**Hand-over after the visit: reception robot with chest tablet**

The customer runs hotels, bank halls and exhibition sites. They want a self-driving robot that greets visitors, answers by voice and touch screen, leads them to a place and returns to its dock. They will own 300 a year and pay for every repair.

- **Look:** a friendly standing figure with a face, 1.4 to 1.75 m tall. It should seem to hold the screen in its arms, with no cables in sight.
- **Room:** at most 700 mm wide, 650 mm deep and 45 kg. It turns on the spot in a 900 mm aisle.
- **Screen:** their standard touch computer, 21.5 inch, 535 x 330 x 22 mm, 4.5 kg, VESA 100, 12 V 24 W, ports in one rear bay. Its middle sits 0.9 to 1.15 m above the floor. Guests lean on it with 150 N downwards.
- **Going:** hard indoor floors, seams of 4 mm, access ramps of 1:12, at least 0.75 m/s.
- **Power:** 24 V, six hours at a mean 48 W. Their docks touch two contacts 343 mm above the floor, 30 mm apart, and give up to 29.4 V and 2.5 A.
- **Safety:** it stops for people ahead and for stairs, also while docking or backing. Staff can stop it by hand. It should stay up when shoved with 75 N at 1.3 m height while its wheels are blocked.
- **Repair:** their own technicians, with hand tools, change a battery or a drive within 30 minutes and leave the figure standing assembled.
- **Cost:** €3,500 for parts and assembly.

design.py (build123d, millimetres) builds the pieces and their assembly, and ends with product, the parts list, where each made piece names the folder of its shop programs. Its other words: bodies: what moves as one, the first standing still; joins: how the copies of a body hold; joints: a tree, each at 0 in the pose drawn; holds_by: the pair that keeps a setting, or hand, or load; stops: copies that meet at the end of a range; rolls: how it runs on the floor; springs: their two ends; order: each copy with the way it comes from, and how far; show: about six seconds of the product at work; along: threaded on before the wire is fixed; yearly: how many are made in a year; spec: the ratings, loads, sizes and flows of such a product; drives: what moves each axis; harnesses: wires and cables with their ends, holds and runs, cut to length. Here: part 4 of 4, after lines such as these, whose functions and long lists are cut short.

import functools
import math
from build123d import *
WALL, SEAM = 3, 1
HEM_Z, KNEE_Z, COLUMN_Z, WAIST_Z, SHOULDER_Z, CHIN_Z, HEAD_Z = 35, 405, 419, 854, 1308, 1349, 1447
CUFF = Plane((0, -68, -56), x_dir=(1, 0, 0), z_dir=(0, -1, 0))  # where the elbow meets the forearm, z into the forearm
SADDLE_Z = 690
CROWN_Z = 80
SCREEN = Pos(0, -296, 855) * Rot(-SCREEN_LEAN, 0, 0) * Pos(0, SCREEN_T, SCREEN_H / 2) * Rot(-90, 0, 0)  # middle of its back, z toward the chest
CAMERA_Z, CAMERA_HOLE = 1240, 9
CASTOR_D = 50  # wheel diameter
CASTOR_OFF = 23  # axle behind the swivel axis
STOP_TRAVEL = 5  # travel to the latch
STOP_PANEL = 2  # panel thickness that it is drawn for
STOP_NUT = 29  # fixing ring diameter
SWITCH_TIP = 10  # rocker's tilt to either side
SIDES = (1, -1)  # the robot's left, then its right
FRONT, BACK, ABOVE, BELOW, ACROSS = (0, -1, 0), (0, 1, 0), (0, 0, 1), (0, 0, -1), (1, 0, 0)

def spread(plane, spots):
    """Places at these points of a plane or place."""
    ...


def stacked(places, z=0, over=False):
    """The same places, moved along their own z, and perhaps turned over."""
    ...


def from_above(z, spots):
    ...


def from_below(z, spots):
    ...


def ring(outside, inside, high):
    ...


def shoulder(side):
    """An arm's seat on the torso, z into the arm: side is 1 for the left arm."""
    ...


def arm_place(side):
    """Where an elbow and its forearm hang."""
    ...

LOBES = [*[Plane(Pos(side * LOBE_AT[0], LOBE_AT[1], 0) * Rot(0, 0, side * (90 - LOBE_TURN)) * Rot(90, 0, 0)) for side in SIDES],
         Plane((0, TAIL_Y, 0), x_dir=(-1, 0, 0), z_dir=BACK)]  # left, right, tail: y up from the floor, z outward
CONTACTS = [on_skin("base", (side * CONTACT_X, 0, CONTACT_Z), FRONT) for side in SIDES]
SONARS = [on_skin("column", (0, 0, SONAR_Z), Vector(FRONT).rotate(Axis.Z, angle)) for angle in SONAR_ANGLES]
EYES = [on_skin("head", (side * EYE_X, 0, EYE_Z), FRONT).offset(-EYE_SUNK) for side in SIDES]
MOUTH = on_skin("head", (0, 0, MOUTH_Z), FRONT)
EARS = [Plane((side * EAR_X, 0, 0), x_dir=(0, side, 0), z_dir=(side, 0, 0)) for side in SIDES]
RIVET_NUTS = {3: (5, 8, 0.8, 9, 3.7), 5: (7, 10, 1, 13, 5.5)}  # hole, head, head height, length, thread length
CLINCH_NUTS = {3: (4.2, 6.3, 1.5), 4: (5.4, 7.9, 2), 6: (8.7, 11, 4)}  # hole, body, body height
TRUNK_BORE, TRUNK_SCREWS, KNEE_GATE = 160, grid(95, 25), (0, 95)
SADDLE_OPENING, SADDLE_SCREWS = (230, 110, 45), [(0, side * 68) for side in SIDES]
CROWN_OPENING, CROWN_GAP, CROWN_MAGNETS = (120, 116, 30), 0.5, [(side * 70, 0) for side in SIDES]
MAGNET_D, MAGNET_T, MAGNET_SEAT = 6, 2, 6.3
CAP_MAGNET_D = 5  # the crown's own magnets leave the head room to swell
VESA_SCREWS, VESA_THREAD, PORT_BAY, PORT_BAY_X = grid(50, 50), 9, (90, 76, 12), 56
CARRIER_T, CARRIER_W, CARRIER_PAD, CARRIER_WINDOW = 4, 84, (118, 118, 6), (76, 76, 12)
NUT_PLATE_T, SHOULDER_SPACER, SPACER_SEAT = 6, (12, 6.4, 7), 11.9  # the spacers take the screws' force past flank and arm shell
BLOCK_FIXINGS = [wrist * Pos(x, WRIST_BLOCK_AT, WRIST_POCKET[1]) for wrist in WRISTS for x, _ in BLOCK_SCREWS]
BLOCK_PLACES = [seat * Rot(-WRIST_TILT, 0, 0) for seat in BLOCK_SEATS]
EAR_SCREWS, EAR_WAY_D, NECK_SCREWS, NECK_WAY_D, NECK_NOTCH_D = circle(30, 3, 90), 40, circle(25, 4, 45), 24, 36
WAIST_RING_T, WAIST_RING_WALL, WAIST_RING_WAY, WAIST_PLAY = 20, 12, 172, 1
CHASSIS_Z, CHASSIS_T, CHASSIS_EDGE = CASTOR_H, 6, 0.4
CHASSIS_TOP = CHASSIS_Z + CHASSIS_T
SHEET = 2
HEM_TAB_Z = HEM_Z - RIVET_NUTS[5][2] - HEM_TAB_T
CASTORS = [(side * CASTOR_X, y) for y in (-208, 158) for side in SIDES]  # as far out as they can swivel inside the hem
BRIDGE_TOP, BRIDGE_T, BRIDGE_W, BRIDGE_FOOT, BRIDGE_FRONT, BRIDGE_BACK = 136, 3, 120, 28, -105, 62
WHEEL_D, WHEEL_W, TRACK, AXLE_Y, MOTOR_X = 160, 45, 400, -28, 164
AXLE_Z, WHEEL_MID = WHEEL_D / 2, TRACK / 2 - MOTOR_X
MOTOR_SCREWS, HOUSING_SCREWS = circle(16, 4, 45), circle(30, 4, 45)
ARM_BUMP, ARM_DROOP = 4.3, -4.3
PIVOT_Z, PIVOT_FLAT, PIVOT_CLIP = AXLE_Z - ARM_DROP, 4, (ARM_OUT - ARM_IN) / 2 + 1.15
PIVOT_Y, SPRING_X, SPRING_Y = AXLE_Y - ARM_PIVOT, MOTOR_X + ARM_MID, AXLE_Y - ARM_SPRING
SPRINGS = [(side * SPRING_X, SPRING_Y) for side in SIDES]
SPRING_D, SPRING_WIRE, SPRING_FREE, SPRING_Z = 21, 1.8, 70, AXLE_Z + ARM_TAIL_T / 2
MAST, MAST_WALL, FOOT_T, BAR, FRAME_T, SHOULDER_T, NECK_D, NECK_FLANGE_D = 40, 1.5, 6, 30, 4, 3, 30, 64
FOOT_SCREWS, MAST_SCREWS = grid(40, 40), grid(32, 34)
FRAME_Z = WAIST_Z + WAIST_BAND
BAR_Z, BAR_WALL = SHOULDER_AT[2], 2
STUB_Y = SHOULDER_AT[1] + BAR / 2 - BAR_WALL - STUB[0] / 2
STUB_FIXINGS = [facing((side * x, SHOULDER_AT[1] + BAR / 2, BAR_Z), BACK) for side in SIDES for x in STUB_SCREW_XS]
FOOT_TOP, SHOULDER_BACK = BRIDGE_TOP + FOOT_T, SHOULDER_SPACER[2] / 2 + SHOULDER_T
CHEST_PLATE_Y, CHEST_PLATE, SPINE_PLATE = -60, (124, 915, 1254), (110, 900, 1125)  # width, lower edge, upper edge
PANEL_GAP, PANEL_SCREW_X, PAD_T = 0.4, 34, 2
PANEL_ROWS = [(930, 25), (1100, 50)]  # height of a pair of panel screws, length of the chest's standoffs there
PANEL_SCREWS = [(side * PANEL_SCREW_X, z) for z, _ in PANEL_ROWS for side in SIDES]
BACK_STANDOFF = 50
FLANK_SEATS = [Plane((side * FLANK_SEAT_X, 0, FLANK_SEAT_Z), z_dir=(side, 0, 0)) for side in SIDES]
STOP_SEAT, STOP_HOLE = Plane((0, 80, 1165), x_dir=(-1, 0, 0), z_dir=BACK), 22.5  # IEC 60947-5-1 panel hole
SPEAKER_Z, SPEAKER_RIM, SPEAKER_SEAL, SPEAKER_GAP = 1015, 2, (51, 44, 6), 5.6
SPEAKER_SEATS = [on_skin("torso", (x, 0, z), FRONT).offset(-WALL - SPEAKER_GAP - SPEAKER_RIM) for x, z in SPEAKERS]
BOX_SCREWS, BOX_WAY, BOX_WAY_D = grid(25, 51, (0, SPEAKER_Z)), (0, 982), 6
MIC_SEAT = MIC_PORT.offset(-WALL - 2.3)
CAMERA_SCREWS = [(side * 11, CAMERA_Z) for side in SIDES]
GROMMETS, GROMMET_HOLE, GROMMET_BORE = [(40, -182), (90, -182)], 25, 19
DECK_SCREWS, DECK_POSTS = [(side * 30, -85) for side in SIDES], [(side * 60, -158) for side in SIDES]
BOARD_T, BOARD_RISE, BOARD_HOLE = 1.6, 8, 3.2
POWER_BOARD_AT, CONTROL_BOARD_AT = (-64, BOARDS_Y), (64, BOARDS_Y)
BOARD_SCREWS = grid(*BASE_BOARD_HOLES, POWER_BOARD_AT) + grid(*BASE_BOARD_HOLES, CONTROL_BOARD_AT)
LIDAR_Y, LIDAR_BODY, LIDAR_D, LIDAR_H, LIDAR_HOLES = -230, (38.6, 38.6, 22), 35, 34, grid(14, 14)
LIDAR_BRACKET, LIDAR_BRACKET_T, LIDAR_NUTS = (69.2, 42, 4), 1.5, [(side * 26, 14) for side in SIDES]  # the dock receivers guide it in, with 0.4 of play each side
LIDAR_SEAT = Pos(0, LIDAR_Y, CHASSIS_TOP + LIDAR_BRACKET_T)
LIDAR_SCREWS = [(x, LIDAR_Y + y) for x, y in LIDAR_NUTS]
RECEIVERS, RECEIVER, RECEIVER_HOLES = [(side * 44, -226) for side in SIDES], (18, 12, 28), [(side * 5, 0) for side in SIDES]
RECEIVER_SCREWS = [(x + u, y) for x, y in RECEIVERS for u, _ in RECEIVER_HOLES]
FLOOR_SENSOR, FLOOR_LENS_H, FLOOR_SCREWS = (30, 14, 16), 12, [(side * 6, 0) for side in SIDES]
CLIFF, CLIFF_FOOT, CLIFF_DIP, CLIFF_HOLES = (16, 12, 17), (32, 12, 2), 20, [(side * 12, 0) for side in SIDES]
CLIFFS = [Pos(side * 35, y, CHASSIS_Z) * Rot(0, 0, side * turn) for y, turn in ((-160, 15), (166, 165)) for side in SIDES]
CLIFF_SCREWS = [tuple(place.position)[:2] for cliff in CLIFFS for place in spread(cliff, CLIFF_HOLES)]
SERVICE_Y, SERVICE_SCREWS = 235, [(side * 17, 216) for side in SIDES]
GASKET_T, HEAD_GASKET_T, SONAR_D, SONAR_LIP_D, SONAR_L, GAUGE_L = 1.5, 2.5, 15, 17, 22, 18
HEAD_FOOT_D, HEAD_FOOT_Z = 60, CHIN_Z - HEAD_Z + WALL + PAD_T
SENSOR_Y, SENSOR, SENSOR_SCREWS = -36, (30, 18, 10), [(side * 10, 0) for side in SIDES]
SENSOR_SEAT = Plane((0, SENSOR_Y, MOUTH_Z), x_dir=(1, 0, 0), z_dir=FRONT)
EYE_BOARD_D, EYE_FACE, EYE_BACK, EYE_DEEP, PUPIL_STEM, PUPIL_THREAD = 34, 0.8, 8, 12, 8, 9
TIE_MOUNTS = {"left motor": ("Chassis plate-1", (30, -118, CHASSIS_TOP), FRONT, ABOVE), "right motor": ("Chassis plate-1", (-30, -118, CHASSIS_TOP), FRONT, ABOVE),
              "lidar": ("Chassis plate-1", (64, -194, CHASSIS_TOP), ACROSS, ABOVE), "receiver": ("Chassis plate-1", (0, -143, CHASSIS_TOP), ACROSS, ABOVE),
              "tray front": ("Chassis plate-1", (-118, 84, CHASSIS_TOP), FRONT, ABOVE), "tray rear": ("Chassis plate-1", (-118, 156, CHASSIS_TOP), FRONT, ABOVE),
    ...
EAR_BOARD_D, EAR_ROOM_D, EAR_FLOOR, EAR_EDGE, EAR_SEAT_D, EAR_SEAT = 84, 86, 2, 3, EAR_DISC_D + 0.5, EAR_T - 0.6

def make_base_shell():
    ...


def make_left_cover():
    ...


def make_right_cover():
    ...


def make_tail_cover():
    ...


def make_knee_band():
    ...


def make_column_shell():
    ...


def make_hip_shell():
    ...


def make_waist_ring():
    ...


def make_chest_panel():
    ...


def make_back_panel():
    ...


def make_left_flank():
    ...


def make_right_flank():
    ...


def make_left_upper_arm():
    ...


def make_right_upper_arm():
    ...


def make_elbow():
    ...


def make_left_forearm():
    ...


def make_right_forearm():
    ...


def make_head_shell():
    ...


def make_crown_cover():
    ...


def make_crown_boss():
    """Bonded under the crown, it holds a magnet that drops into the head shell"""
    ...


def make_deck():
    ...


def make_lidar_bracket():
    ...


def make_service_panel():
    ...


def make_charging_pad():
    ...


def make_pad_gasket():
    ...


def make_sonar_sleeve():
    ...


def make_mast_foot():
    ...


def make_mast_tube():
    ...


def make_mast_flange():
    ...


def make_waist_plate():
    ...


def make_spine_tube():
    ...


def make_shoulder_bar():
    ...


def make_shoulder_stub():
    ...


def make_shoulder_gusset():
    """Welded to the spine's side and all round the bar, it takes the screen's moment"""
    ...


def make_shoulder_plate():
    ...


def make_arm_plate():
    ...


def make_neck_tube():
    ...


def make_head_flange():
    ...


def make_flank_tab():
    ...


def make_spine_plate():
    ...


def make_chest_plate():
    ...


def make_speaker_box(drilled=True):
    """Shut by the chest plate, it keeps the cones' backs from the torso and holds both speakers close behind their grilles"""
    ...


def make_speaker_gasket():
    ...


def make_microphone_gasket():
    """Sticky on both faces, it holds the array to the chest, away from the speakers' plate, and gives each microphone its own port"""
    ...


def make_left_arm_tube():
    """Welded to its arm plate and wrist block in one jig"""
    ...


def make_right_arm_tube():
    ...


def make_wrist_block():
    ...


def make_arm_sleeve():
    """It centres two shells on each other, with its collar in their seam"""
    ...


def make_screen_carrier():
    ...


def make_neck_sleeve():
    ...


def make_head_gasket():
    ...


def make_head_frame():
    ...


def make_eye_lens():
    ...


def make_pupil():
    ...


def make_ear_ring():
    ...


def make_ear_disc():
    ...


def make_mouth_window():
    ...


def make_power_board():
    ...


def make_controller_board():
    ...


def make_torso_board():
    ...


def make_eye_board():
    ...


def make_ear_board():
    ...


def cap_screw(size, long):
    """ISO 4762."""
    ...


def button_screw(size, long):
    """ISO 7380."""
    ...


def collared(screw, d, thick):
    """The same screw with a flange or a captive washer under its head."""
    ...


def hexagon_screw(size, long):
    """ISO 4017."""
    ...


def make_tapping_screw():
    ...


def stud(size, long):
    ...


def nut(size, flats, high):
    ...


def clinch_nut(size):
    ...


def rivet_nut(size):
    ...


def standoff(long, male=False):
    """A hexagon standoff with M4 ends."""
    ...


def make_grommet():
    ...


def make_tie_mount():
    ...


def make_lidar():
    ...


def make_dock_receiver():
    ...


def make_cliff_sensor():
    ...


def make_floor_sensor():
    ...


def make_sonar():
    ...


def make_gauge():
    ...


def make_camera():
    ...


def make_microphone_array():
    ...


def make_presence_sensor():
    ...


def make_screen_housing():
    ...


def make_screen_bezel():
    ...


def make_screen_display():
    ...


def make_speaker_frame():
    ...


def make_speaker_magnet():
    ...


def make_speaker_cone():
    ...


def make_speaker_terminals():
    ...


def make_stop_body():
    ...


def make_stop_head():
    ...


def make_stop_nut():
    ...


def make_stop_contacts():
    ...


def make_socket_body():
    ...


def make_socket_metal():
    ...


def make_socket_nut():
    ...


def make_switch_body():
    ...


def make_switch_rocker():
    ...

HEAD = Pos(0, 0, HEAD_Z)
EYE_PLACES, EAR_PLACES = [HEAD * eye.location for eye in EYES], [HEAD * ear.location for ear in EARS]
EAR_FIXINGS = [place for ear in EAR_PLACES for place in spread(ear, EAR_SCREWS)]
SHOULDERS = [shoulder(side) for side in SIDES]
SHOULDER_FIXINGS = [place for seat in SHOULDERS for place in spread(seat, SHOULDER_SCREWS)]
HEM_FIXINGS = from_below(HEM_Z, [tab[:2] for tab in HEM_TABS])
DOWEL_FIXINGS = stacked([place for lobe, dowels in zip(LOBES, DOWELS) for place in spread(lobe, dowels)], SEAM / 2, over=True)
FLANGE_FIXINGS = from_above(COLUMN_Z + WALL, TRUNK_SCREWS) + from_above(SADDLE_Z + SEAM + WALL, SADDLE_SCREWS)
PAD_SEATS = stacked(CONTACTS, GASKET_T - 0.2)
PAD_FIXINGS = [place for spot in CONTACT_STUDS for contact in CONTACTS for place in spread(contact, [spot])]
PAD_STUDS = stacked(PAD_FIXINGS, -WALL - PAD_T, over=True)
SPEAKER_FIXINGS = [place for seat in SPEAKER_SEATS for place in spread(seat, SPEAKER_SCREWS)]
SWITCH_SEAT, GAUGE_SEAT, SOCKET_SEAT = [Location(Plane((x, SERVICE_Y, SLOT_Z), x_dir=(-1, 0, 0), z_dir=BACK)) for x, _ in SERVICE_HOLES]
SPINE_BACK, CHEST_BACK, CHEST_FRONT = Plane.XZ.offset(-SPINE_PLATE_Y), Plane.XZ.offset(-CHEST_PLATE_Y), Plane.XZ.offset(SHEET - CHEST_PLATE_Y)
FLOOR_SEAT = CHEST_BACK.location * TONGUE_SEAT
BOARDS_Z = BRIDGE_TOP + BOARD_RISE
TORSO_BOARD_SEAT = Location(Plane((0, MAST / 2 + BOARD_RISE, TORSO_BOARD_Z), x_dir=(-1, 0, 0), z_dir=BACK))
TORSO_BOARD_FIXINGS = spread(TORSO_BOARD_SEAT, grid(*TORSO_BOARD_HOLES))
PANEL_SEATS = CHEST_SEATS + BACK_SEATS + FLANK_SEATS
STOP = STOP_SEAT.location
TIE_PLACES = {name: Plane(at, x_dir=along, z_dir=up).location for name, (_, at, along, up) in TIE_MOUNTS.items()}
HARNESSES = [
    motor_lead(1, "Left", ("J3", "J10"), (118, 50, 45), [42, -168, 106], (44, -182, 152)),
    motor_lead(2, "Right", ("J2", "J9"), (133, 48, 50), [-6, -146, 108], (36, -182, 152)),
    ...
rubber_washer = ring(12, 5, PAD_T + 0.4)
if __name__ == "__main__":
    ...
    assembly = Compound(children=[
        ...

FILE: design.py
        *[place * standoff(BRIDGE_TOP - CHASSIS_TOP) for place in from_above(CHASSIS_TOP, DECK_POSTS)],  # Deck post
        Pos(0, 0, BRIDGE_TOP) * make_deck(),  # Deck-1
        *[place * button_screw(4, 10) for place in from_below(CHASSIS_Z, DECK_POSTS) + from_above(BRIDGE_TOP + SHEET, DECK_POSTS + DECK_SCREWS)],  # Deck screw
        *[place * ring(CLINCH_NUTS[3][0], 3, BOARD_RISE) for place in from_above(BRIDGE_TOP, BOARD_SCREWS) + stacked(TORSO_BOARD_FIXINGS, -BOARD_RISE)],  # Board standoff
        *[place * make_grommet() for place in from_above(BRIDGE_TOP, GROMMETS)],  # Grommet
        *[place * make_tie_mount() for place in TIE_PLACES.values()],  # Tie mount
        Pos(*POWER_BOARD_AT, BOARDS_Z) * make_power_board(),  # Power board-1
        Pos(*CONTROL_BOARD_AT, BOARDS_Z) * make_controller_board(),  # Controller board-1
        *[place * button_screw(3, 6) for place in stacked(from_above(BOARDS_Z, BOARD_SCREWS) + TORSO_BOARD_FIXINGS, BOARD_T)],  # Board screw
        LIDAR_SEAT * make_lidar(),  # Lidar-1
        Pos(0, LIDAR_Y, CHASSIS_TOP) * make_lidar_bracket(),  # Lidar bracket-1
        *[place * clinch_nut(3) for place in spread(LIDAR_SEAT, LIDAR_NUTS)],  # Bracket nut
        *[place * button_screw(3, 6) for place in stacked(spread(LIDAR_SEAT, LIDAR_HOLES), -LIDAR_BRACKET_T, over=True)],  # Bracket screw
        *[place * make_dock_receiver() for place in from_above(CHASSIS_TOP, RECEIVERS)],  # Dock receiver
        *[place * button_screw(3, 10) for place in from_below(CHASSIS_Z, LIDAR_SCREWS + RECEIVER_SCREWS)],  # Chassis screw
        *[place * make_cliff_sensor() for place in CLIFFS],  # Cliff sensor
        *[place * button_screw(3, 6) for place in from_below(CHASSIS_Z - CLIFF_FOOT[2], CLIFF_SCREWS)],  # Cliff screw
        make_service_panel(),  # Service panel-1
        *[place * button_screw(4, 8) for place in from_above(CHASSIS_TOP + SHEET, SERVICE_SCREWS)],  # Service screw
        SWITCH_SEAT * make_switch_body(),  # Main switch-1
        SWITCH_SEAT * make_switch_rocker(),  # Switch rocker-1
        GAUGE_SEAT * make_gauge(),  # Charge gauge-1
        GAUGE_SEAT * Pos(0, 0, -SHEET - 3) * nut(16, 19, 3),  # Gauge nut-1
        SOCKET_SEAT * make_socket_body(),  # Charge socket-1
        SOCKET_SEAT * make_socket_metal(),  # Socket contacts-1
        SOCKET_SEAT * make_socket_nut(),  # Socket nut-1
        # Mast
        Pos(0, 0, BRIDGE_TOP) * make_mast_foot(),  # Mast foot-1
        Pos(0, 0, FOOT_TOP) * make_mast_tube(),  # Mast tube-1
        Pos(0, 0, FRAME_Z - FOOT_T) * make_mast_flange(),  # Mast flange-1
        *[place * cap_screw(6, 16) for place in from_above(FOOT_TOP, FOOT_SCREWS)],  # Mast screw
        *[place * cap_screw(6, 10) for place in from_above(FRAME_Z + FRAME_T, MAST_SCREWS)],  # Waist screw
        # Base, knee, column and hips
        make_base_shell(),  # Base shell-1
        make_left_cover(),  # Left cover-1
        make_right_cover(),  # Right cover-1
        make_tail_cover(),  # Tail cover-1
        *[place * rivet_nut(5) for place in DOWEL_FIXINGS],  # Dowel rivet nut
        *[place * cap_screw(5, 16) for place in stacked(DOWEL_FIXINGS, SEAM)],  # Dowel screw
        *[place * rivet_nut(5) for place in HEM_FIXINGS],  # Hem rivet nut
        *[place * hexagon_screw(5, 16) for place in stacked(HEM_FIXINGS, HEM_Z - HEM_TAB_Z)],  # Hem screw
        *[place * make_pad_gasket() for place in stacked(PAD_SEATS, -GASKET_T)],  # Pad gasket
        *[place * make_charging_pad() for place in PAD_SEATS],  # Charging pad
        *[place * stud(4, 20) for place in stacked(PAD_FIXINGS, GASKET_T - 0.2 + SHEET, over=True)],  # Pad stud
        *[place * rubber_washer for place in stacked(PAD_STUDS, over=True)],  # Pad washer
        *[place * nut(4, 7, 3.2) for place in PAD_STUDS + stacked(PAD_STUDS[:2], 4)],  # Pad nut
        make_knee_band(),  # Knee band-1
        make_column_shell(),  # Column shell-1
        *[place * make_sonar_sleeve() for place in stacked(SONARS, -0.3)],  # Sonar sleeve
        *[place * make_sonar() for place in stacked(SONARS)],  # Sonar
        make_hip_shell(),  # Hip shell-1
        *[place * rivet_nut(5) for place in from_above(KNEE_Z, TRUNK_SCREWS) + from_above(SADDLE_Z, SADDLE_SCREWS)],  # Flange rivet nut
        *[place * rubber_washer for place in stacked(FLANGE_FIXINGS, PAD_T, over=True)],  # Flange rubber washer
        *[place * collared(cap_screw(5, 35), 10, 1) for place in stacked(FLANGE_FIXINGS[:4], PAD_T)],  # Knee screw
        *[place * collared(cap_screw(5, 20), 10, 1) for place in stacked(FLANGE_FIXINGS[4:], PAD_T) + from_above(FRAME_Z + FRAME_T, TRUNK_SCREWS)],  # Hip screw
        Pos(0, 0, FRAME_Z - WAIST_RING_T) * make_waist_ring(),  # Waist ring-1
        # Upper frame and torso
        Pos(0, 0, FRAME_Z) * make_waist_plate(),  # Waist plate-1
        Pos(0, 0, FRAME_Z + FRAME_T) * make_spine_tube(),  # Spine tube-1
        make_shoulder_bar(),  # Shoulder bar-1
        *[Pos(x, 0, BAR_Z) * Plane.YZ.location * make_shoulder_gusset() for x in (MAST / 2, -MAST / 2 - SHOULDER_T)],  # Shoulder gusset
        *[place * make_shoulder_plate() for place in stacked(SHOULDERS, -SHOULDER_BACK)],  # Shoulder plate
        *[Pos(0, STUB_Y, 0) * Rot(0, 0, turn) * make_shoulder_stub() for turn in (0, 180)],  # Shoulder stub
        *[place * cap_screw(6, 16) for place in STUB_FIXINGS],  # Stub screw
        Pos(0, 0, BAR_Z + BAR / 2) * make_neck_tube(),  # Neck tube-1
        Pos(0, 0, CHIN_Z - FRAME_T) * make_head_flange(),  # Head flange-1
        *[Rot(0, 0, turn) * make_flank_tab() for turn in (0, 180)],  # Flank tab
        *[place * clinch_nut(4) for place in stacked(FLANK_SEATS, -WALL - PAD_T - SHEET, over=True)],  # Flank nut
        SPINE_BACK.location * make_spine_plate(),  # Spine plate-1
        TORSO_BOARD_SEAT * make_torso_board(),  # Torso board-1
        *[place * standoff(MAST / 2 - CHEST_PLATE_Y) for place in stacked(spread(SPINE_BACK, PANEL_SCREWS), SHEET)],  # Long standoff
        *[place * standoff(BACK_STANDOFF, male=True) for place in stacked(spread(SPINE_BACK, PANEL_SCREWS), over=True) + spread(CHEST_FRONT, PANEL_SCREWS[2:])],  # Panel standoff
        *[place * standoff(PANEL_ROWS[0][1], male=True) for place in spread(CHEST_FRONT, PANEL_SCREWS[:2])],  # Short standoff
        CHEST_BACK.location * make_chest_plate(),  # Chest plate-1
        *[place * make_speaker_frame() for place in stacked(SPEAKER_SEATS)],  # Speaker frame
        *[place * make_speaker_magnet() for place in stacked(SPEAKER_SEATS)],  # Speaker magnet
        *[place * make_speaker_cone() for place in stacked(SPEAKER_SEATS)],  # Speaker cone
        *[place * make_speaker_terminals() for place in stacked(SPEAKER_SEATS)],  # Speaker terminals
        make_speaker_box(),  # Speaker box-1
        *[place * make_speaker_gasket() for place in stacked(SPEAKER_SEATS, SPEAKER_RIM)],  # Speaker gasket
        *[place * make_tapping_screw() for place in stacked(SPEAKER_FIXINGS, 0.8) + stacked(spread(CHEST_BACK, BOX_SCREWS), over=True)],  # Speaker screw
        *[place * button_screw(3, 6) for place in stacked(spread(CHEST_BACK, CAMERA_SCREWS), over=True)],  # Chest plate screw
        CHEST_FRONT.location * Pos(0, CAMERA_Z, 0) * make_camera(),  # Camera-1
        FLOOR_SEAT * make_floor_sensor(),  # Floor sensor-1
        *[place * button_screw(3, 6) for place in stacked(spread(FLOOR_SEAT, FLOOR_SCREWS), -SHEET, over=True)],  # Floor sensor screw
        MIC_SEAT.location * make_microphone_array(),  # Microphone array-1
        MIC_SEAT.location * make_microphone_gasket(),  # Microphone gasket-1
        make_left_flank(),  # Left flank-1
        make_right_flank(),  # Right flank-1
        make_chest_panel(),  # Chest panel-1
        make_back_panel(),  # Back panel-1
        *[place * rubber_washer for place in stacked(PANEL_SEATS, -WALL - PAD_T)],  # Panel washer
        *[place * button_screw(4, 12) for place in stacked(PANEL_SEATS)],  # Panel screw
        STOP * make_stop_body(),  # Stop body-1
        STOP * make_stop_head(),  # Stop button-1
        STOP * Pos(0, 0, STOP_PANEL - WALL - GASKET_T) * make_stop_nut(),  # Stop nut-1
        STOP * Pos(0, 0, -WALL - GASKET_T) * ring(STOP_NUT, STOP_HOLE, GASKET_T + 0.3),  # Stop washer-1
        STOP * make_stop_contacts(),  # Stop contacts-1
        # Arms and screen
        make_left_upper_arm(),  # Left upper arm-1
        make_right_upper_arm(),  # Right upper arm-1
        make_left_arm_tube(),  # Left arm tube-1
        make_right_arm_tube(),  # Right arm tube-1
        *[place * make_arm_plate() for place in stacked(SHOULDERS, SHOULDER_SPACER[2] / 2)],  # Arm plate
        *[place * make_wrist_block() for place in BLOCK_PLACES],  # Wrist block
        *[place * ring(*SHOULDER_SPACER) for place in stacked(SHOULDER_FIXINGS, -SHOULDER_SPACER[2] / 2)],  # Shoulder spacer
        *[place * cap_screw(6, 16) for place in stacked(SHOULDER_FIXINGS, -SHOULDER_BACK, over=True)],  # Shoulder screw
        *[arm_place(side) * make_elbow() for side in SIDES],  # Elbow
        *[arm_place(side) * place * make_arm_sleeve() for side in SIDES for place in stacked([Plane.XY, CUFF], SEAM / 2)],  # Arm sleeve
        arm_place(1) * make_left_forearm(),  # Left forearm-1
        arm_place(-1) * make_right_forearm(),  # Right forearm-1
        SCREEN * make_screen_carrier(),  # Screen carrier-1
        *[SCREEN * place * collared(cap_screw(5, 16), 10, 1) for place in stacked(BLOCK_FIXINGS, over=True)],  # Block screw
        *[place * collared(button_screw(4, 12.8), 9.4, 0.8) for place in stacked(spread(SCREEN, VESA_SCREWS), CARRIER_T)],  # Screen screw
        SCREEN * make_screen_housing(),  # Screen computer-1
        SCREEN * make_screen_bezel(),  # Screen bezel-1
        SCREEN * make_screen_display(),  # Screen display-1
        # Neck and head
        Pos(0, 0, SHOULDER_Z) * make_neck_sleeve(),  # Neck sleeve-1
        HEAD * make_head_shell(),  # Head shell-1
        HEAD * make_crown_cover(),  # Crown cover-1
        *[HEAD * Rot(0, 0, turn) * make_crown_boss() for turn in (0, 180)],  # Crown boss
        *[HEAD * place * stud(MAGNET_D, MAGNET_T) for place in from_above(CROWN_Z - WALL, CROWN_MAGNETS)],  # Crown magnet
        *[HEAD * place * stud(CAP_MAGNET_D, MAGNET_T) for place in from_above(CROWN_Z - WALL + MAGNET_T, CROWN_MAGNETS)],  # Cap magnet
        HEAD * Pos(0, 0, HEAD_FOOT_Z - PAD_T) * make_head_gasket(),  # Head gasket-1
        HEAD * make_head_frame(),  # Head frame-1
        *[HEAD * place * cap_screw(4, 12) for place in from_above(HEAD_FOOT_Z + SHEET, NECK_SCREWS)],  # Head screw
        HEAD * SENSOR_SEAT.location * make_presence_sensor(),  # Presence sensor-1
        *[HEAD * place * button_screw(3, 6) for place in stacked(spread(SENSOR_SEAT, SENSOR_SCREWS), -SHEET, over=True)],  # Head frame screw
        HEAD * MOUTH.offset(-WALL - 0.4).location * make_mouth_window(),  # Mouth window-1
        *[place * make_eye_lens() for place in EYE_PLACES],  # Eye lens
        *[place * make_pupil() for place in EYE_PLACES],  # Pupil
        *[place * make_eye_board() for place in stacked(EYE_PLACES, -EYE_DEEP - BOARD_T)],  # Eye board
        *[place * button_screw(3, 8) for place in stacked(EYE_PLACES, -EYE_DEEP - BOARD_T, over=True)],  # Eye screw
        *[place * make_ear_ring() for place in EAR_PLACES],  # Ear ring
        *[place * make_ear_board() for place in stacked(EAR_PLACES, EAR_FLOOR)],  # Ear board
        *[place * rivet_nut(3) for place in EAR_FIXINGS],  # Ear rivet nut
        *[place * ring(7, 3.2, EAR_FLOOR - RIVET_NUTS[3][2]) for place in stacked(EAR_FIXINGS, RIVET_NUTS[3][2])],  # Ear spacer
        *[place * button_screw(3, 12) for place in stacked(EAR_FIXINGS, EAR_FLOOR + BOARD_T)],  # Ear screw
        *[place * make_ear_disc() for place in stacked(EAR_PLACES, EAR_SEAT)],  # Ear disc
        *[place * stud(MAGNET_D, MAGNET_T) for place in stacked(EAR_FIXINGS, EAR_SEAT - MAGNET_T)],  # Ear magnet
    ])


# ================================================================ product
STEEL, STAINLESS, SHEET_ALUMINIUM, ALUMINIUM = "mild steel S235", "stainless steel 303", "aluminium 5052-H32", "aluminium 6061-T6"
WHITE, SILVER, BLACK = "#f1f0ea paint", "#a5a49f paint", "black paint"
MADE = [(STEEL, BLACK, ["Chassis plate", "Hem tab", "Bridge", "Service panel", "Mast foot", "Mast tube", "Mast flange", "Waist plate", "Spine tube", "Shoulder bar",
                        "Shoulder gusset", "Shoulder plate", "Neck tube", "Head flange", "Flank tab", "Spine plate", "Head frame",
                        "Shoulder stub", "Arm plate", "Left arm tube", "Right arm tube", "Wrist block"]),
        (SHEET_ALUMINIUM, "aluminium", ["Battery tray", "Battery strap", "Deck", "Lidar bracket", "Chest plate"]),
        (ALUMINIUM, WHITE, ["Screen carrier"]),
        (ALUMINIUM, "aluminium", ["Left swing arm", "Right swing arm", "Bearing housing", "Wheel hub", "Spring post", "Arm sleeve"]),
        (STAINLESS, "stainless steel", ["Axle", "Spacer", "Pivot shaft"]),
        ("spring steel", "steel", ["Suspension spring"]),
        ("brass C260", "nickel", ["Charging pad"]),
        ("rubber", "black rubber", ["Tyre", "Sonar sleeve", "Pad gasket", "Head gasket"]),
        ("foam", "black foam", ["Battery pad", "Battery strip", "Speaker gasket", "Microphone gasket"]),
        ("ABS", "white plastic", ["Crown boss", "Waist ring"]),
        ("PA6", WHITE, ["Base shell", "Left cover", "Right cover", "Tail cover", "Column shell", "Left upper arm", "Right upper arm", "Left forearm", "Right forearm", "Head shell"]),
        ("PA6", SILVER, ["Hip shell", "Elbow"]),
        ("ABS", WHITE, ["Left flank", "Right flank"]),
        ("ABS", SILVER, ["Knee band", "Chest panel", "Back panel", "Neck sleeve", "Crown cover"]),
        ("ABS", "#8d9ac8 paint", ["Ear disc"]),
        ("ABS", "black plastic", ["Pupil", "Speaker box"]),
        ("acrylic", "black plastic", ["Mouth window"]),
        ("acrylic", "#9db8ff plastic", ["Eye lens"]),
        ("acrylic", "#3f5cf0 plastic", ["Ear ring"]),
        ("FR4", "green", ["Power board", "Controller board", "Torso board", "Eye board", "Ear board"])]
STANDARD = {"ISO7380 M3x6": ["Board screw", "Chest plate screw", "Head frame screw", "Cliff screw", "Floor sensor screw", "Bracket screw"],
            "ISO7380 M3x8": ["Eye screw"], "ISO7380 M3x10": ["Chassis screw"],
            "ISO7380 M3x12": ["Ear screw"], "ISO7380 M4x8": ["Service screw"], "ISO7380 M4x10": ["Deck screw"], "ISO7380 M4x12": ["Motor screw", "Panel screw"],
            "ISO4017 M5x16": ["Hem screw"],  # a flat spanner turns them under the hem while the robot stands
            "ISO7380 M6x8": ["Castor screw"], "ISO7380 M6x10": ["Bridge screw"], "ISO4762 M4x12": ["Head screw"], "ISO4762 M5x12": ["Wheel screw"],
            "ISO4762 M5x16": ["Housing screw", "Dowel screw"], "ISO4762 M6x10": ["Waist screw"], "ISO4762 M6x30": ["Pivot screw"],
            "ISO4762 M6x16": ["Post screw", "Mast screw", "Shoulder screw", "Stub screw"], "TAPPING 2.9x9.5": ["Speaker screw"],
            "ISO4032 M4": ["Pad nut", "Strap nut"], "ISO7089 M8": ["Guide washer"], "CLINCH M3": ["Bracket nut"], "CLINCH M4": ["Deck nut", "Flank nut"], "CLINCH M6": ["Mast nut"],
            "STANDOFF M3x8": ["Board standoff"], "STUD M4x20": ["Pad stud"], "STUD M4x10": ["Strap stud"], "MAGNET 6x2": ["Crown magnet", "Ear magnet"],
            "MAGNET 5x2": ["Cap magnet"], "BEARING 6002": ["Bearing outer ring", "Bearing inner ring"]}
CASTOR = "swivel castor, top plate 60 x 60, 50 x 20 rubber, 40 kg"
GEAR_MOTOR = "planetary gear motor 42 mm, 24 V, 110 rpm, 2.7 N m, keyed 8 mm shaft, encoder, with lead"
STOP_BUTTON = "emergency stop button 22 mm, 40 mm head, twist release, 2 NC"
CHARGE_SOCKET = "DC barrel socket, panel 5.5 x 2.5, M12, 30 V 5 A"
MAIN_SWITCH = "round rocker switch, hole 20, on-off, 15 A 30 V DC"
LOUDSPEAKER = "full-range loudspeaker 52 x 52 x 32, 8 ohm, 5 W"
GAUGE = "battery charge gauge with nut, M16 x 1, 24 V 10 mA"
COMPUTER = "touch panel computer 21.5 inch, 1920 x 1080, VESA 100, ports in one rear bay, 12 V 24 W"
PITCH = {3: 0.5, 4: 0.7, 5: 0.8, 6: 1, 12: 1, 16: 1, 22: 1.5}


def thread(size, start, end, spots=((0, 0),), male=False):
    return [{"male": male, "d": size, "pitch": PITCH[size], "from": [*spot, start], "to": [*spot, end]} for spot in spots]


def unit(name, material, finish, grams, threads=(), **more):
    return {"bought": name, "material": material, "finish": finish, "grams": grams, **({"threads": threads} if threads else {}), **more}


def rivet_nut_unit(size, grams):
    _, _, head, long, tapped = RIVET_NUTS[size]
    return unit(f"blind rivet nut M{size}, flat head, sheet 0.5-3, steel", "zinc steel", "zinc steel", grams, thread(size, head - long + tapped, head - long))


def standoff_unit(long, male=False):
    return unit(f"hexagon standoff M4 x {long:g}, {'male' if male else 'female'}-female, 7 across flats, brass", "brass", "brass", round(long / 3),
                thread(4, long, long - 10) + thread(4, 0, -8 if male else 10, male=male))


def copies(name, first, last=None):
    """Copies 1 to first, or first to last."""
    return [f"{name}-{k}" for k in (range(first, last + 1) if last else range(1, first + 1))]


def joined(host, others, kind):
    return [[other, host, kind] for other in others]


def paired(ones, others, kind):
    return [[one, other, kind] for one, other in zip(ones, others)]


def put(names, way=None, travel=40, **more):
    return {"put": [names] if isinstance(names, str) else names, **({"from": list(Vector(way)), "travel": travel} if way else {}), **more}


def put_each(names, places, travel=30):
    """Each copy comes down the z of its place; a negative travel, up it."""
    return [put(name, Plane(place).z_dir * math.copysign(1, travel), abs(travel)) for name, place in zip(names, stacked(places))]


def group(name, *steps):
    return {"group": name, "steps": list(steps)}


def drive_steps(k, side, hand):
    out, back, a, b = (side, 0, 0), (-side, 0, 0), 2 * k - 1, 2 * k
    return [group(f"axle {k}", put(f"Axle-{k}"), put([f"Bearing inner ring-{a}", f"Bearing outer ring-{a}"], out, 60), put(f"Spacer-{a}", out, 50),
                  put([f"Bearing inner ring-{b}", f"Bearing outer ring-{b}"], out, 50)),
            group(f"bearings {k}", put(f"Bearing housing-{k}"), put(f"@axle {k}", back, 70), put(f"Bearing circlip-{k}", back)),
            group(f"wheel {k}", put(f"Wheel hub-{k}"), put(f"Tyre-{k}", back, 60)),
            group(f"drive {k}", put(f"{hand} swing arm-1"), put(f"Pivot bush-{a}", out), put(f"Pivot bush-{b}", back),
                  put([f"Gearbox-{k}", f"Motor-{k}", f"Motor shaft-{k}"], back, 50), put(copies("Motor screw", 4 * k - 3, 4 * k), out),
                  put(f"Motor key-{k}", FRONT, 8), put(f"@bearings {k}", out),
                  put(copies("Housing screw", 4 * k - 3, 4 * k), out, 60), put(f"Spacer-{b}", out), put(f"Key-{k}", FRONT),
                  put(f"@wheel {k}", out, 60), put(f"Wheel washer-{k}", out), put(f"Lock washer-{k}", out), put(f"Wheel screw-{k}", out), put(f"Pivot shaft-{k}", out, 120),
                  put(f"Pivot circlip-{a}", out, 70), put(f"Pivot circlip-{b}", back, 130)),
            put(f"Suspension spring-{k}", BELOW, 100), put(copies("Pivot spacer", a, b), BELOW), put(f"@drive {k}", BELOW, 160), put(copies("Pivot screw", a, b), BELOW, 60),
            group(f"guide {k}", put(f"Guide screw-{k}"), put(f"Guide washer-{k}", ABOVE, 60), put(f"Buffer-{k + 2}", ABOVE, 60)), put(f"@guide {k}", BELOW, 120)]


def cover_steps(k):
    out = LOBES[k - 1].z_dir
    dowels = [put(copies(f"Dowel {part}", 2 * k - 1, 2 * k), -out) for part in ("rivet nut", "screw")]
    return [group(f"cover {k}", put(COVERS[k - 1]), put(f"Hem rivet nut-{k + 3}", BELOW), *dowels), put(f"@cover {k}", out, 160)]

def arm_steps(k, side, hand):
    """The shells are threaded onto the welded tube: the elbow and the forearm from the wrist, the upper arm from above."""
    arm, out, inward, screws = Plane(arm_place(side)), (side, 0, 0), -shoulder(side).z_dir, (4 * k - 3, 4 * k)

    def moves(*ways):
        return [list(arm.from_local_coords((side * x, y, z)) - arm.origin) for x, y, z in ways]

    swing = {"at": list(arm.from_local_coords((side * 6, -68, 4))), "axis": moves((-25, -1, -3))[0], "angle": side * 72}
    return [group(f"stub {k}", put(f"Shoulder stub-{k}"), put(f"Shoulder plate-{k}", out)),
            group(f"arm {k}", put(f"{hand} arm tube-1"), put(f"Arm plate-{k}", inward), put(f"Wrist block-{k}", -Plane(BLOCK_PLACES[k - 1]).z_dir),
                  put(f"Elbow-{k}", turn=swing, path=moves((9, -11, 8), (-5, -35, 15), (0, -50, 40), (-8, -25, 15), (2, -45, 8), (0, -100, 30))),
                  put(f"Arm sleeve-{2 * k - 1}", path=moves((0, 0, 6), (-27, 18, 155), (0, 0, 150))),
                  put(f"{hand} upper arm-1", path=moves((0, 0, 6), (-10, -8, 0), (-21, 26, 170), (8, 0, 150))),
                  put(f"Arm sleeve-{2 * k}", path=moves((0, -6, 0), (12, 0, 14), (-5, -200, 102))),
                  put(f"{hand} forearm-1", path=moves((0, -6, 0), (6, -40, 36), (-5, -160, 80))),
                  put(copies("Shoulder spacer", *screws), inward), put(f"{hand} flank-1", inward, 120), put(f"@stub {k}", inward, 120),
                  put(copies("Shoulder screw", *screws), inward, 120)),
            put(f"Panel washer-{8 + k}", out, 80), put(f"@arm {k}", out, 150), put(copies("Stub screw", 2 * k - 1, 2 * k), BACK, 100), put(f"Panel screw-{8 + k}", out, 80)]


HANDS, COVERS = [(1, 1, "Left"), (2, -1, "Right")], ["Left cover-1", "Right cover-1", "Tail cover-1"]
product = {
    "name": "Reception robot with chest tablet",
    "yearly": 300,
    "pieces": {
        **{name: {"folder": name.lower().replace(" ", "_"), "material": material, "finish": finish} for material, finish, names in MADE for name in names},
        **{name: {"bought": standard} for standard, names in STANDARD.items() for name in names},
        "Castor plate": unit(CASTOR, "zinc steel", "zinc steel", 86),
        "Castor fork": unit(CASTOR, "zinc steel", "zinc steel", 93),
        "Castor wheel": unit(CASTOR, "rubber", "dark grey rubber", 33),
        "Gearbox": unit(GEAR_MOTOR, "steel and zinc", "steel", 350, thread(4, 0, -8, MOTOR_SCREWS)),
        "Motor": unit(GEAR_MOTOR, "zinc steel", "grey zinc steel", 352),
        "Motor shaft": unit(GEAR_MOTOR, "steel C45", "steel", 12),
        "Pivot bush": unit("flanged plain bush 16 x 18 x 12, flange 24, plastic", "filled pa6 with solid lubricant", "dark grey plastic", 1.2),
        "Pivot circlip": unit("shaft circlip DIN 471 16 x 1, groove 15.2 x 1.1", "spring steel", "blackened steel", 0.8, flexible=True),
        "Bearing circlip": unit("bore circlip DIN 472 32 x 1.2, groove 33.7 x 1.3", "spring steel", "blackened steel", 2.3, flexible=True),
        "Key": unit("parallel key DIN6885 A 5 x 5 x 12, steel C45", "steel C45", "steel", 2.1),
        "Wheel washer": unit("washer DIN 440 M5, 5.5 x 18 x 2", "zinc steel", "zinc steel", 3.6),
        "Lock washer": unit("wedge-locking washer pair M5, 5.4 x 9 x 1.8", "zinc steel", "zinc steel", 0.5),
        "Motor key": unit("parallel key DIN6885 A 3 x 3 x 14, steel C45", "steel C45", "steel", 0.9),
        "Shoulder spacer": unit("spacer sleeve 6.4 x 12 x 7, steel", "zinc steel", "zinc steel", 4.4),
        "Pivot spacer": unit("spacer sleeve 6.4 x 14 x 15, steel", "zinc steel", "zinc steel", 14),
        "Tray spacer": unit("spacer washer 4.3 x 7 x 2, steel", "zinc steel", "zinc steel", 0.4),
        **{name: unit(f"flanged button head screw ISO 7380-2 M4 x {long}, 10.9", "alloy steel 10.9", "blackened steel", grams, thread(4, 0, -long, male=True))
           for name, long, grams in (("Tray screw", 8, 1.6), ("Screen screw", 12, 2))},
        **{name: unit(f"socket cap screw M5 x {long} with captive washer, DIN 6900, 8.8", "zinc steel", "zinc steel", grams, thread(5, 0, 1 - long, male=True))
           for name, long, grams in (("Knee screw", 35, 7), ("Hip screw", 20, 5), ("Block screw", 16, 4.4))},
        "Ear spacer": unit("spacer washer 3.2 x 7 x 1.2, nylon", "pa6", "white plastic", 0.05),
        "Stop washer": unit("rubber washer 22.5 x 29 x 1.8, EPDM", "rubber EPDM", "black rubber", 0.6),
        "Grommet": unit("rubber grommet for a 25 mm hole, 25 x 19, 2 mm panel", "rubber", "black rubber", 3, flexible=True),
        "Tie mount": unit("cable tie mount 19 x 19, self-adhesive", "pa6", "white plastic", 0.8),
        "Guide screw": unit("shoulder screw 8 x 50, M6, ISO 7379, 12.9", "alloy steel 12.9", "blackened steel", 27, thread(6, 0, -11, male=True)),
        "Buffer": unit("rubber washer 8.4 x 16 x 5, NBR", "rubber NBR", "black rubber", 0.9),
        **{name: unit("rubber washer 5 x 12 x 2.4, EPDM, self-adhesive", "rubber EPDM", "black rubber", 0.3)
            for name in ("Pad washer", "Flange rubber washer", "Panel washer")},
        **{f"{name} rivet nut": rivet_nut_unit(5, 2) for name in ("Hem", "Dowel", "Flange")},
        "Ear rivet nut": rivet_nut_unit(3, 0.9),
        "Deck post": standoff_unit(BRIDGE_TOP - CHASSIS_TOP), "Long standoff": standoff_unit(MAST / 2 - CHEST_PLATE_Y),
        "Panel standoff": standoff_unit(BACK_STANDOFF, True), "Short standoff": standoff_unit(PANEL_ROWS[0][1], True),
        "Battery": unit("lithium-polymer battery pack 24 V 15 Ah with protection board and thermistor", "lithium-polymer cells", "blue plastic", 2500),
        "Lidar": unit("compact lidar scanner 25 m, 38.6 x 38.6 x 34, serial, 5 V 2.5 W", "PC", "black plastic", 45, thread(3, 0, 6, LIDAR_HOLES)),
        "Dock receiver": unit("infrared dock receiver 38 kHz, 3.3 V 2 mA, with lead", "PC", "black plastic", 6, thread(3, 0, 6, RECEIVER_HOLES)),
        "Cliff sensor": unit("infrared cliff sensor, triangulating, 300 mm, 3.3 V 8 mA, with lead", "PC", "black plastic", 5),
        "Floor sensor": unit("time-of-flight range sensor, 8 x 8 zones over 45 x 45 degrees, 4 m, 15 Hz, I2C, 5 V 80 mA", "ABS", "black plastic", 8, thread(3, 0, 6, FLOOR_SCREWS)),
        "Sonar": unit("ultrasonic range sensor 40 kHz, 15 mm, I2C, 5 V 15 mA", "PBT", "black plastic", 7),
        "Main switch": unit(MAIN_SWITCH, "pa6", "black plastic", 4.1),
        "Switch rocker": unit(MAIN_SWITCH, "pc", "black plastic", 1.6),
        "Charge gauge": unit(GAUGE, "PC", "black plastic", 6, thread(16, -18, 0, male=True)),
        "Gauge nut": unit(GAUGE, "brass", "nickel", 2.7, thread(16, 0, 3)),
        "Charge socket": unit(CHARGE_SOCKET, "pa6, glass-filled", "black plastic", 2, thread(12, -14, 0, male=True)),
        "Socket contacts": unit(CHARGE_SOCKET, "brass", "nickel", 0.55),
        "Socket nut": unit(CHARGE_SOCKET, "brass", "nickel", 2.1, thread(12, -6.3, -2)),
        "Stop body": unit(STOP_BUTTON, "pa6", "black plastic", 14, thread(22, -13, -0.5, male=True)),
        "Stop button": unit(STOP_BUTTON, "pa6", "red plastic", 14),
        "Stop nut": unit(STOP_BUTTON, "pa6", "grey plastic", 4, thread(22, -8, -2)),
        "Stop contacts": unit(STOP_BUTTON, "pa6", "grey plastic", 28),
        "Speaker frame": unit(LOUDSPEAKER, "zinc steel", "zinc steel", 67),
        "Speaker magnet": unit(LOUDSPEAKER, "hard ferrite", "black ferrite", 37),
        "Speaker cone": unit(LOUDSPEAKER, "paper", "black paper", 1.4, flexible=True),
        "Speaker terminals": unit(LOUDSPEAKER, "tinned brass on fibre board", "tin", 0.4),
        "Camera": unit("USB camera 2 megapixel, 5 V 0.8 W, with lead", "ABS", "black plastic", 18, thread(3, 0, 6, [(x, 0) for x, _ in CAMERA_SCREWS])),
        "Microphone array": unit("USB array of four microphones, 5 V 0.6 W", "ABS", "black plastic", 22),
        "Presence sensor": unit("radar presence sensor 24 GHz, 5 m, 5 V 0.4 W", "ABS", "black plastic", 7, thread(3, 0, 6, SENSOR_SCREWS)),
        "Screen computer": unit(COMPUTER, "aluminium", "#d9d7d0 paint", 3760, thread(4, 0, -VESA_THREAD, VESA_SCREWS)),
        "Screen bezel": unit(COMPUTER, "PC", "black plastic", 95),
        "Screen display": unit(COMPUTER, "glass", "#d83cf0 plastic", 640),
    },
    "bodies": {
        "frame": ["Chassis plate-1"],
        **{f"{hand.lower()} swing arm": [f"{hand} swing arm-1"] + [f"{name}-{k}" for name in ("Gearbox", "Motor", "Bearing housing", "Bearing circlip")]
           + copies("Pivot bush", 2 * k - 1, 2 * k)
           + copies("Bearing outer ring", 2 * k - 1, 2 * k) + copies("Motor screw", 4 * k - 3, 4 * k) + copies("Housing screw", 4 * k - 3, 4 * k) for k, _, hand in HANDS},
        **{f"{hand.lower()} wheel": [f"{name}-{k}" for name in ("Axle", "Motor shaft", "Motor key", "Key", "Wheel hub", "Tyre", "Wheel washer",
            "Lock washer", "Wheel screw")]
           + copies("Bearing inner ring", 2 * k - 1, 2 * k) + copies("Spacer", 2 * k - 1, 2 * k) for k, _, hand in HANDS},
        **{f"castor {part} {k}": [f"Castor {part}-{k}"] for k in range(1, 5) for part in ("fork", "wheel")},
        "stop button": ["Stop button-1"],
        "rocker": ["Switch rocker-1"],
    },
    # Screws that go into metal get medium thread lock. PA6 is flame-treated and primed where it is glued; foam and tie mounts are self-adhesive.
    "joins": [
        *joined("Chassis plate-1", copies("Hem tab", 6), "weld"), *joined("Mast tube-1", ["Mast foot-1", "Mast flange-1"], "weld"),
        *joined("Waist plate-1", ["Spine tube-1", *copies("Flank tab", 2)], "weld"), *joined("Spine tube-1", ["Shoulder bar-1", "Spine plate-1"], "weld"),
        ["Neck tube-1", "Shoulder bar-1", "weld"], ["Head flange-1", "Neck tube-1", "weld"], *paired(copies("Shoulder plate", 2), copies("Shoulder stub", 2), "weld"),
        *[join for tube in ("Spine tube-1", "Shoulder bar-1") for join in joined(tube, copies("Shoulder gusset", 2), "weld")],
        *joined("Bridge-1", copies("Mast nut", 4) + copies("Deck nut", 2), "press"), *joined("Deck-1", copies("Board standoff", 8), "press"),
        *joined("Spine plate-1", copies("Board standoff", 9, 12), "press"), *joined("Battery tray-1", copies("Strap stud", 4), "press"),
        *joined("Lidar bracket-1", copies("Bracket nut", 2), "press"),
        *paired(copies("Flank nut", 2), copies("Flank tab", 2), "press"), *paired(copies("Pad stud", 4), 2 * copies("Charging pad", 2), "press"),
        *[join for k, _, hand in HANDS for name, host in (("Pivot bush", f"{hand} swing arm-1"), ("Bearing inner ring", f"Axle-{k}"))
          for join in joined(host, copies(name, 2 * k - 1, 2 * k), "press")],
        *paired(copies("Speaker gasket", 2), copies("Speaker cone", 2), "glue"), *joined("Microphone gasket-1", ["Microphone array-1", "Chest panel-1"], "glue"),
        *paired(copies("Tyre", 2), copies("Wheel hub", 2), "glue"), *paired(copies("Buffer", 4), copies("Spring post", 2) + copies("Guide washer", 2), "glue"),
        *joined("Battery tray-1", copies("Battery pad", 2) + copies("Battery strip", 4), "glue"), ["Main switch-1", "Service panel-1", "snap"],
        *[join for k in (1, 2) for join in joined(f"Battery strap-{k}", [f"Battery pad-{k + 2}", *copies("Battery strip", 2 * k + 3, 2 * k + 4)], "glue")],
        *[join for k, cover in enumerate(COVERS, 1) for join in joined(cover, [f"Hem rivet nut-{k + 3}", *copies("Dowel rivet nut", 2 * k - 1, 2 * k)], "crimp")],
        *joined("Base shell-1", copies("Hem rivet nut", 3) + copies("Flange rivet nut", 4), "crimp"), *joined("Column shell-1", copies("Flange rivet nut", 5, 6), "crimp"),
        *joined("Head shell-1", copies("Ear rivet nut", 6), "crimp"),
        *paired(copies("Sonar", 6), copies("Sonar sleeve", 6), "press"), *joined("Column shell-1", copies("Sonar sleeve", 6), "press"),
        *joined("Deck-1", copies("Grommet", 2), "snap"), *paired(copies("Tie mount", len(TIE_MOUNTS)), [host for host, *_ in TIE_MOUNTS.values()], "glue"),
        *[join for k, _, hand in HANDS for join in (
            *joined(f"{hand} arm tube-1", [f"Arm plate-{k}", f"Wrist block-{k}"], "weld"),
            *joined(f"{hand} upper arm-1", copies("Shoulder spacer", 4 * k - 3, 4 * k), "press"), [f"Arm sleeve-{2 * k - 1}", f"{hand} upper arm-1", "glue"],
            *joined(f"Elbow-{k}", copies("Arm sleeve", 2 * k - 1, 2 * k), "glue"), [f"Arm sleeve-{2 * k}", f"{hand} forearm-1", "glue"])],
        *joined("Screen computer-1", ["Screen bezel-1", "Screen display-1"], "glue"),  # bonded as sold
        *joined("Head shell-1", ["Mouth window-1", *copies("Eye lens", 2), *copies("Crown magnet", 2)], "glue"),
        *joined("Crown cover-1", copies("Crown boss", 2), "glue"), *paired(copies("Cap magnet", 2), copies("Crown boss", 2), "glue"),
        *paired(copies("Cap magnet", 2), copies("Crown magnet", 2), "magnet"), *paired(copies("Ear magnet", 6), copies("Ear screw", 6), "magnet"),
        *paired(copies("Pupil", 2), copies("Eye lens", 2), "glue"), *paired(copies("Ear magnet", 6), sorted(3 * copies("Ear disc", 2)), "glue"),
    ],
    # The neck and the shoulders are fixed flanges: the arms carry the screen.
    "joints": [
        *[joint for _, side, hand in HANDS for name in [hand.lower()] for joint in (
            {"name": f"{name} suspension", "type": "hinge", "on": "frame", "moves": f"{name} swing arm", "at": [side * SPRING_X, PIVOT_Y, PIVOT_Z], "axis": [1, 0, 0],
             "range": [ARM_DROOP, ARM_BUMP]},
            {"name": f"{name} wheel", "type": "hinge", "on": f"{name} swing arm", "moves": f"{name} wheel", "at": [side * TRACK / 2, AXLE_Y, AXLE_Z], "axis": [1, 0, 0]})],
        *[joint for k, (x, y) in enumerate(CASTORS, 1) for joint in (
            {"name": f"castor swivel {k}", "type": "hinge", "on": "frame", "moves": f"castor fork {k}", "at": [x, y, CHASSIS_Z], "axis": [0, 0, 1]},
            {"name": f"castor wheel {k}", "type": "hinge", "on": f"castor fork {k}", "moves": f"castor wheel {k}", "at": [x, y + CASTOR_OFF, CASTOR_D / 2],
                "axis": [1, 0, 0]})],
        {"name": "stop button", "type": "slide", "on": "frame", "moves": "stop button", "at": list(STOP_SEAT.origin), "axis": list(FRONT), "range": [0, STOP_TRAVEL],
         "holds_by": ["Stop body-1", "Stop button-1"]},
        {"name": "main switch", "type": "hinge", "on": "frame", "moves": "rocker", "at": list(SWITCH_SEAT.position), "axis": [1, 0, 0], "range": [0, 2 * SWITCH_TIP],
         "holds_by": ["Main switch-1", "Switch rocker-1"]},
    ],
    "stops": [{"joint": f"{hand.lower()} suspension", "at": angle, "between": [f"{hand} swing arm-1", f"Buffer-{buffer}"]}
              for k, _, hand in HANDS for angle, buffer in ((ARM_BUMP, k), (ARM_DROOP, k + 2))],
    # Each spring's 29 N and its drive's own weight put 65 N on the tyre: 40 N at the foot of a 1:12 ramp, 90 N on its crest.
    # The castors carry the rest and keep the body upright, so stronger springs would make it tip sooner.
    "springs": [{"copy": f"Suspension spring-{k}", "from": [f"{hand.lower()} swing arm", [*SPRINGS[k - 1], SPRING_Z]], "to": ["frame", [*SPRINGS[k - 1], BRIDGE_TOP]]}
        for k, _, hand in HANDS],
    "rolls": {"along": list(FRONT), "wheels": [[f"{hand.lower()} wheel", f"Tyre-{k}"] for k, _, hand in HANDS] + [[f"castor wheel {k}", f"Castor wheel-{k}"]
        for k in range(1, 5)]},
    # 51:1 planetary gear motors: 100 rpm on the level gives 0.84 m/s, reached at 0.5 m/s2; the bridges' 4.9 A limit sets the peak
    "drives": [{"joint": f"{hand.lower()} wheel", "by": [f"Gearbox-{k}", f"Motor shaft-{k}"], "rated": 2.7, "peak": 5, "speed": 600} for k, _, hand in HANDS],
    "order": [
        put("Chassis plate-1"), put(copies("Hem tab", 6), BELOW), put([*copies("Tie mount", 6), "Tie mount-13"], ABOVE),
        put(copies("Tie mount", 14, 17) + copies("Cliff sensor", 4), BELOW), put(copies("Cliff screw", 8), BELOW),
        *[put([f"Castor {part}-{k}" for part in ("plate", "fork", "wheel")], BELOW, 80) for k in range(1, 5)],
        *[put(copies("Castor screw", k + 1, k + 2), path=[[0, 0, -20], [side * 5, 0, 0], [0, 0, -70]]) for k, side in zip(range(0, 16, 2), 4 * SIDES)],
        group("bridge", put("Bridge-1"), put(copies("Mast nut", 4) + copies("Deck nut", 2), BELOW, 70)), put("@bridge", ABOVE, 100), put(copies("Bridge screw", 8), ABOVE, 100),
        put(copies("Tray spacer", 2), ABOVE), put(copies("Tray screw", 2), ABOVE),
        *[group(f"strap {k}", put(f"Battery strap-{k}"), put([f"Battery pad-{k + 2}", *copies("Battery strip", 2 * k + 3, 2 * k + 4)], BELOW, 100)) for k in (1, 2)],
        group("tray", put("Battery tray-1"), put(copies("Strap stud", 4), BELOW), put(copies("Battery pad", 2) + copies("Battery strip", 4), ABOVE),
              put("Battery-1", ABOVE, 100), put("@strap 1", ABOVE, 100), put("@strap 2", ABOVE, 100), put(copies("Strap nut", 4), ABOVE, 100)),
        put("@tray", BACK, 220), put(copies("Tray screw", 3, 4), ABOVE),
        put([*copies("Dock receiver", 2), *copies("Deck post", 2), "Service panel-1"], ABOVE, 100),
        put(copies("Chassis screw", 3, 6) + copies("Deck screw", 2), BELOW, 90), put(copies("Service screw", 2), ABOVE, 100),
        put(["Main switch-1", "Switch rocker-1"], BACK, 70), put("Charge gauge-1", BACK, 70), put(["Charge socket-1", "Socket contacts-1"], BACK, 70),
        put(["Gauge nut-1", "Socket nut-1"], path=[[0, -25, 0], [0, 0, 80]]),
        group("deck", put("Deck-1"), put([*copies("Board standoff", 8), "Tie mount-18"], BELOW), put(copies("Grommet", 2), ABOVE)), put("@deck", ABOVE), put(copies("Deck screw", 3, 6), ABOVE),
        put(["Power board-1", "Controller board-1"], ABOVE), put(copies("Board screw", 8), ABOVE),
        group("mast", put("Mast foot-1"), put("Mast tube-1", ABOVE), put("Mast flange-1", ABOVE), put(copies("Spring post", 2), BELOW),
              put(copies("Post screw", 2) + copies("Tie mount", 7, 9), ABOVE), put(copies("Buffer", 2), BELOW)),
        put("@mast", ABOVE, 100), put(copies("Mast screw", 4), path=[[0, 0, 100], [300, 0, 0]]),
        *[step for hand in HANDS for step in drive_steps(*hand)],
        *[group(f"pad {k}", put(f"Charging pad-{k}"), put([f"Pad stud-{k}", f"Pad stud-{k + 2}"], seat.z_dir)) for k, seat in enumerate(CONTACTS, 1)],
        group("base", put("Base shell-1"), put(copies("Hem rivet nut", 3), BELOW), put(copies("Flange rivet nut", 4), ABOVE),
              *put_each(copies("Pad gasket", 2) + ["@pad 1", "@pad 2"], 2 * CONTACTS),
              *put_each(copies("Pad washer", 4) + copies("Pad nut", 6), 3 * PAD_STUDS)),
        put("@base", ABOVE, 850),
        group("lidar", put("Lidar bracket-1"), put(copies("Bracket nut", 2), ABOVE), put("Lidar-1", ABOVE), put(copies("Bracket screw", 4), BELOW)),
        put("@lidar", path=[[0, 0, 1.5], [0, 32, 20], [-100, 0, 0], [-200, 40, 0]]), put(copies("Chassis screw", 2), BELOW, 90),
        *[step for k in (1, 2, 3) for step in cover_steps(k)], put(copies("Hem screw", 6), BELOW, 60), put("Knee band-1", ABOVE, 500),
        group("column", put("Column shell-1"), put(copies("Flange rivet nut", 5, 6), ABOVE, 140), put(copies("Flange rubber washer", 4), ABOVE, 400),
              *put_each(copies("Sonar sleeve", 6), SONARS)),
        put("@column", ABOVE, 460), put(copies("Knee screw", 4), ABOVE, 480),
        *put_each(copies("Sonar", 6), SONARS),
        group("hips", put("Hip shell-1"), put(copies("Flange rubber washer", 5, 6), ABOVE, 200)), put("@hips", ABOVE, 200), put(copies("Hip screw", 2), ABOVE, 200),
        group("upper frame", put("Waist plate-1"), put(["Spine tube-1", *copies("Flank tab", 2)], ABOVE), put("Shoulder bar-1", ABOVE),
              *[put(f"Shoulder gusset-{k}", (side, 0, 0), 150) for k, side, _ in HANDS],
              put("Neck tube-1", ABOVE), put("Head flange-1", ABOVE), put("Spine plate-1", BACK),
              *put_each(copies("Flank nut", 2), FLANK_SEATS, -10), put(copies("Board standoff", 9, 12), FRONT, 80), put(copies("Tie mount", 10, 11), BACK),
              put("Waist ring-1", BELOW), put(copies("Hip screw", 3, 6), ABOVE, 200)),
        put("@upper frame", ABOVE), put(copies("Waist screw", 4), ABOVE, 500),
        *[step for k, side, hand in HANDS for step in arm_steps(k, side, hand)],
        put("Torso board-1", BACK, 100), put(copies("Board screw", 9, 12) + copies("Panel standoff", 4), BACK, 100), put(copies("Long standoff", 4), FRONT, 160),
        group("chest plate", put("Chest plate-1"), put("Tie mount-12", BACK), put(["Camera-1", "Speaker box-1"], FRONT),
              put(copies("Chest plate screw", 2) + copies("Speaker screw", 9, 12), BACK),
              put("Floor sensor-1", Plane(FLOOR_SEAT).z_dir, 20), put(copies("Floor sensor screw", 2), -Plane(FLOOR_SEAT).z_dir),
              *put_each([[f"Speaker {part}-{k}" for part in ("frame", "magnet", "cone", "terminals")] for k in (1, 2)], SPEAKER_SEATS, 60),
              *put_each([copies("Speaker screw", 4), copies("Speaker screw", 5, 8), *copies("Speaker gasket", 2)], 2 * SPEAKER_SEATS)),
        put("@chest plate", FRONT, 120), put(copies("Panel standoff", 5, 6) + copies("Short standoff", 2), FRONT, 100),
        group("chest", put("Chest panel-1"), *put_each(["Microphone gasket-1", "Microphone array-1"], 2 * [MIC_SEAT], -30)),
        put(copies("Panel washer", 4), FRONT), put("@chest", FRONT, 300), put(copies("Panel screw", 4), FRONT, 60),
        put("Screen carrier-1", -Plane(SCREEN).z_dir), put(copies("Block screw", 4), -Plane(SCREEN).z_dir),
        put(["Screen computer-1", "Screen bezel-1", "Screen display-1"], -Plane(SCREEN).z_dir, 80),
        put(copies("Screen screw", 4), Plane(SCREEN).z_dir, 20),
        group("back", put("Back panel-1"), put(["Stop body-1", "Stop button-1"], BACK), put("Stop washer-1", FRONT, 90), put("Stop nut-1", FRONT, 90),
            put("Stop contacts-1", FRONT, 90)),
        put(copies("Panel washer", 5, 8), BACK), put("@back", BACK, 150), put(copies("Panel screw", 5, 8), BACK), put("Neck sleeve-1", ABOVE, 60),
        *[group(f"eye {k}", put(f"Eye lens-{k}"), put(f"Pupil-{k}", eye.z_dir), put(f"Eye board-{k}", -eye.z_dir), put(f"Eye screw-{k}", -eye.z_dir)) for k,
            eye in enumerate(EYES, 1)],
        group("head frame", put("Head frame-1"), put("Presence sensor-1", FRONT), put(copies("Head frame screw", 2), BACK, 80)),
        group("head", put("Head shell-1"), put("Mouth window-1", MOUTH.z_dir), *put_each([copies("Ear rivet nut", 3), copies("Ear rivet nut", 4, 6)], EARS)),
        put("@head", ABOVE), put("Head gasket-1", ABOVE, 200), put("@head frame", ABOVE, 200), put(copies("Head screw", 4), ABOVE, 200),
        *put_each(["@eye 1", "@eye 2"], EYES), *put_each(copies("Ear ring", 2) + [copies("Ear spacer", 3), copies("Ear spacer", 4, 6)], 2 * EARS),
        *[group(f"ear cap {k}", put(f"Ear disc-{k}"), put(copies("Ear magnet", 3 * k - 2, 3 * k), -ear.z_dir)) for k, ear in enumerate(EARS, 1)],
        *put_each(copies("Ear board", 2) + [copies("Ear screw", 3), copies("Ear screw", 4, 6), "@ear cap 1", "@ear cap 2"], 3 * EARS),
        group("crown", put("Crown cover-1"), put(copies("Crown boss", 2), BELOW, 80), put(copies("Cap magnet", 2), BELOW, 80)),
        put(copies("Crown magnet", 2), ABOVE), put("@crown", ABOVE, 100),
    ],
    "show": [{"move": {"roll": 600}, "seconds": 1.8}, {"light": True, "seconds": 0.8},
             {"move": {"left wheel": 215, "right wheel": -215, **{f"castor swivel {k}": 180 for k in range(1, 5)}}, "seconds": 1.6}, {"move": {"roll": 0}, "seconds": 1.8}],
    "spec": {"size": [620, None, 1550], "grams": 35000, "volts": 24, "watts": 48, "run_hours": 6, "mates": [["Screen carrier-1", "VESA 100"]],
             "loads": [{"on": "Screen computer-1", "newtons": 150, "way": list(BELOW), "at": list(SCREEN.position)}]},  # a guest leans on the screen
    "harnesses": HARNESSES,
}
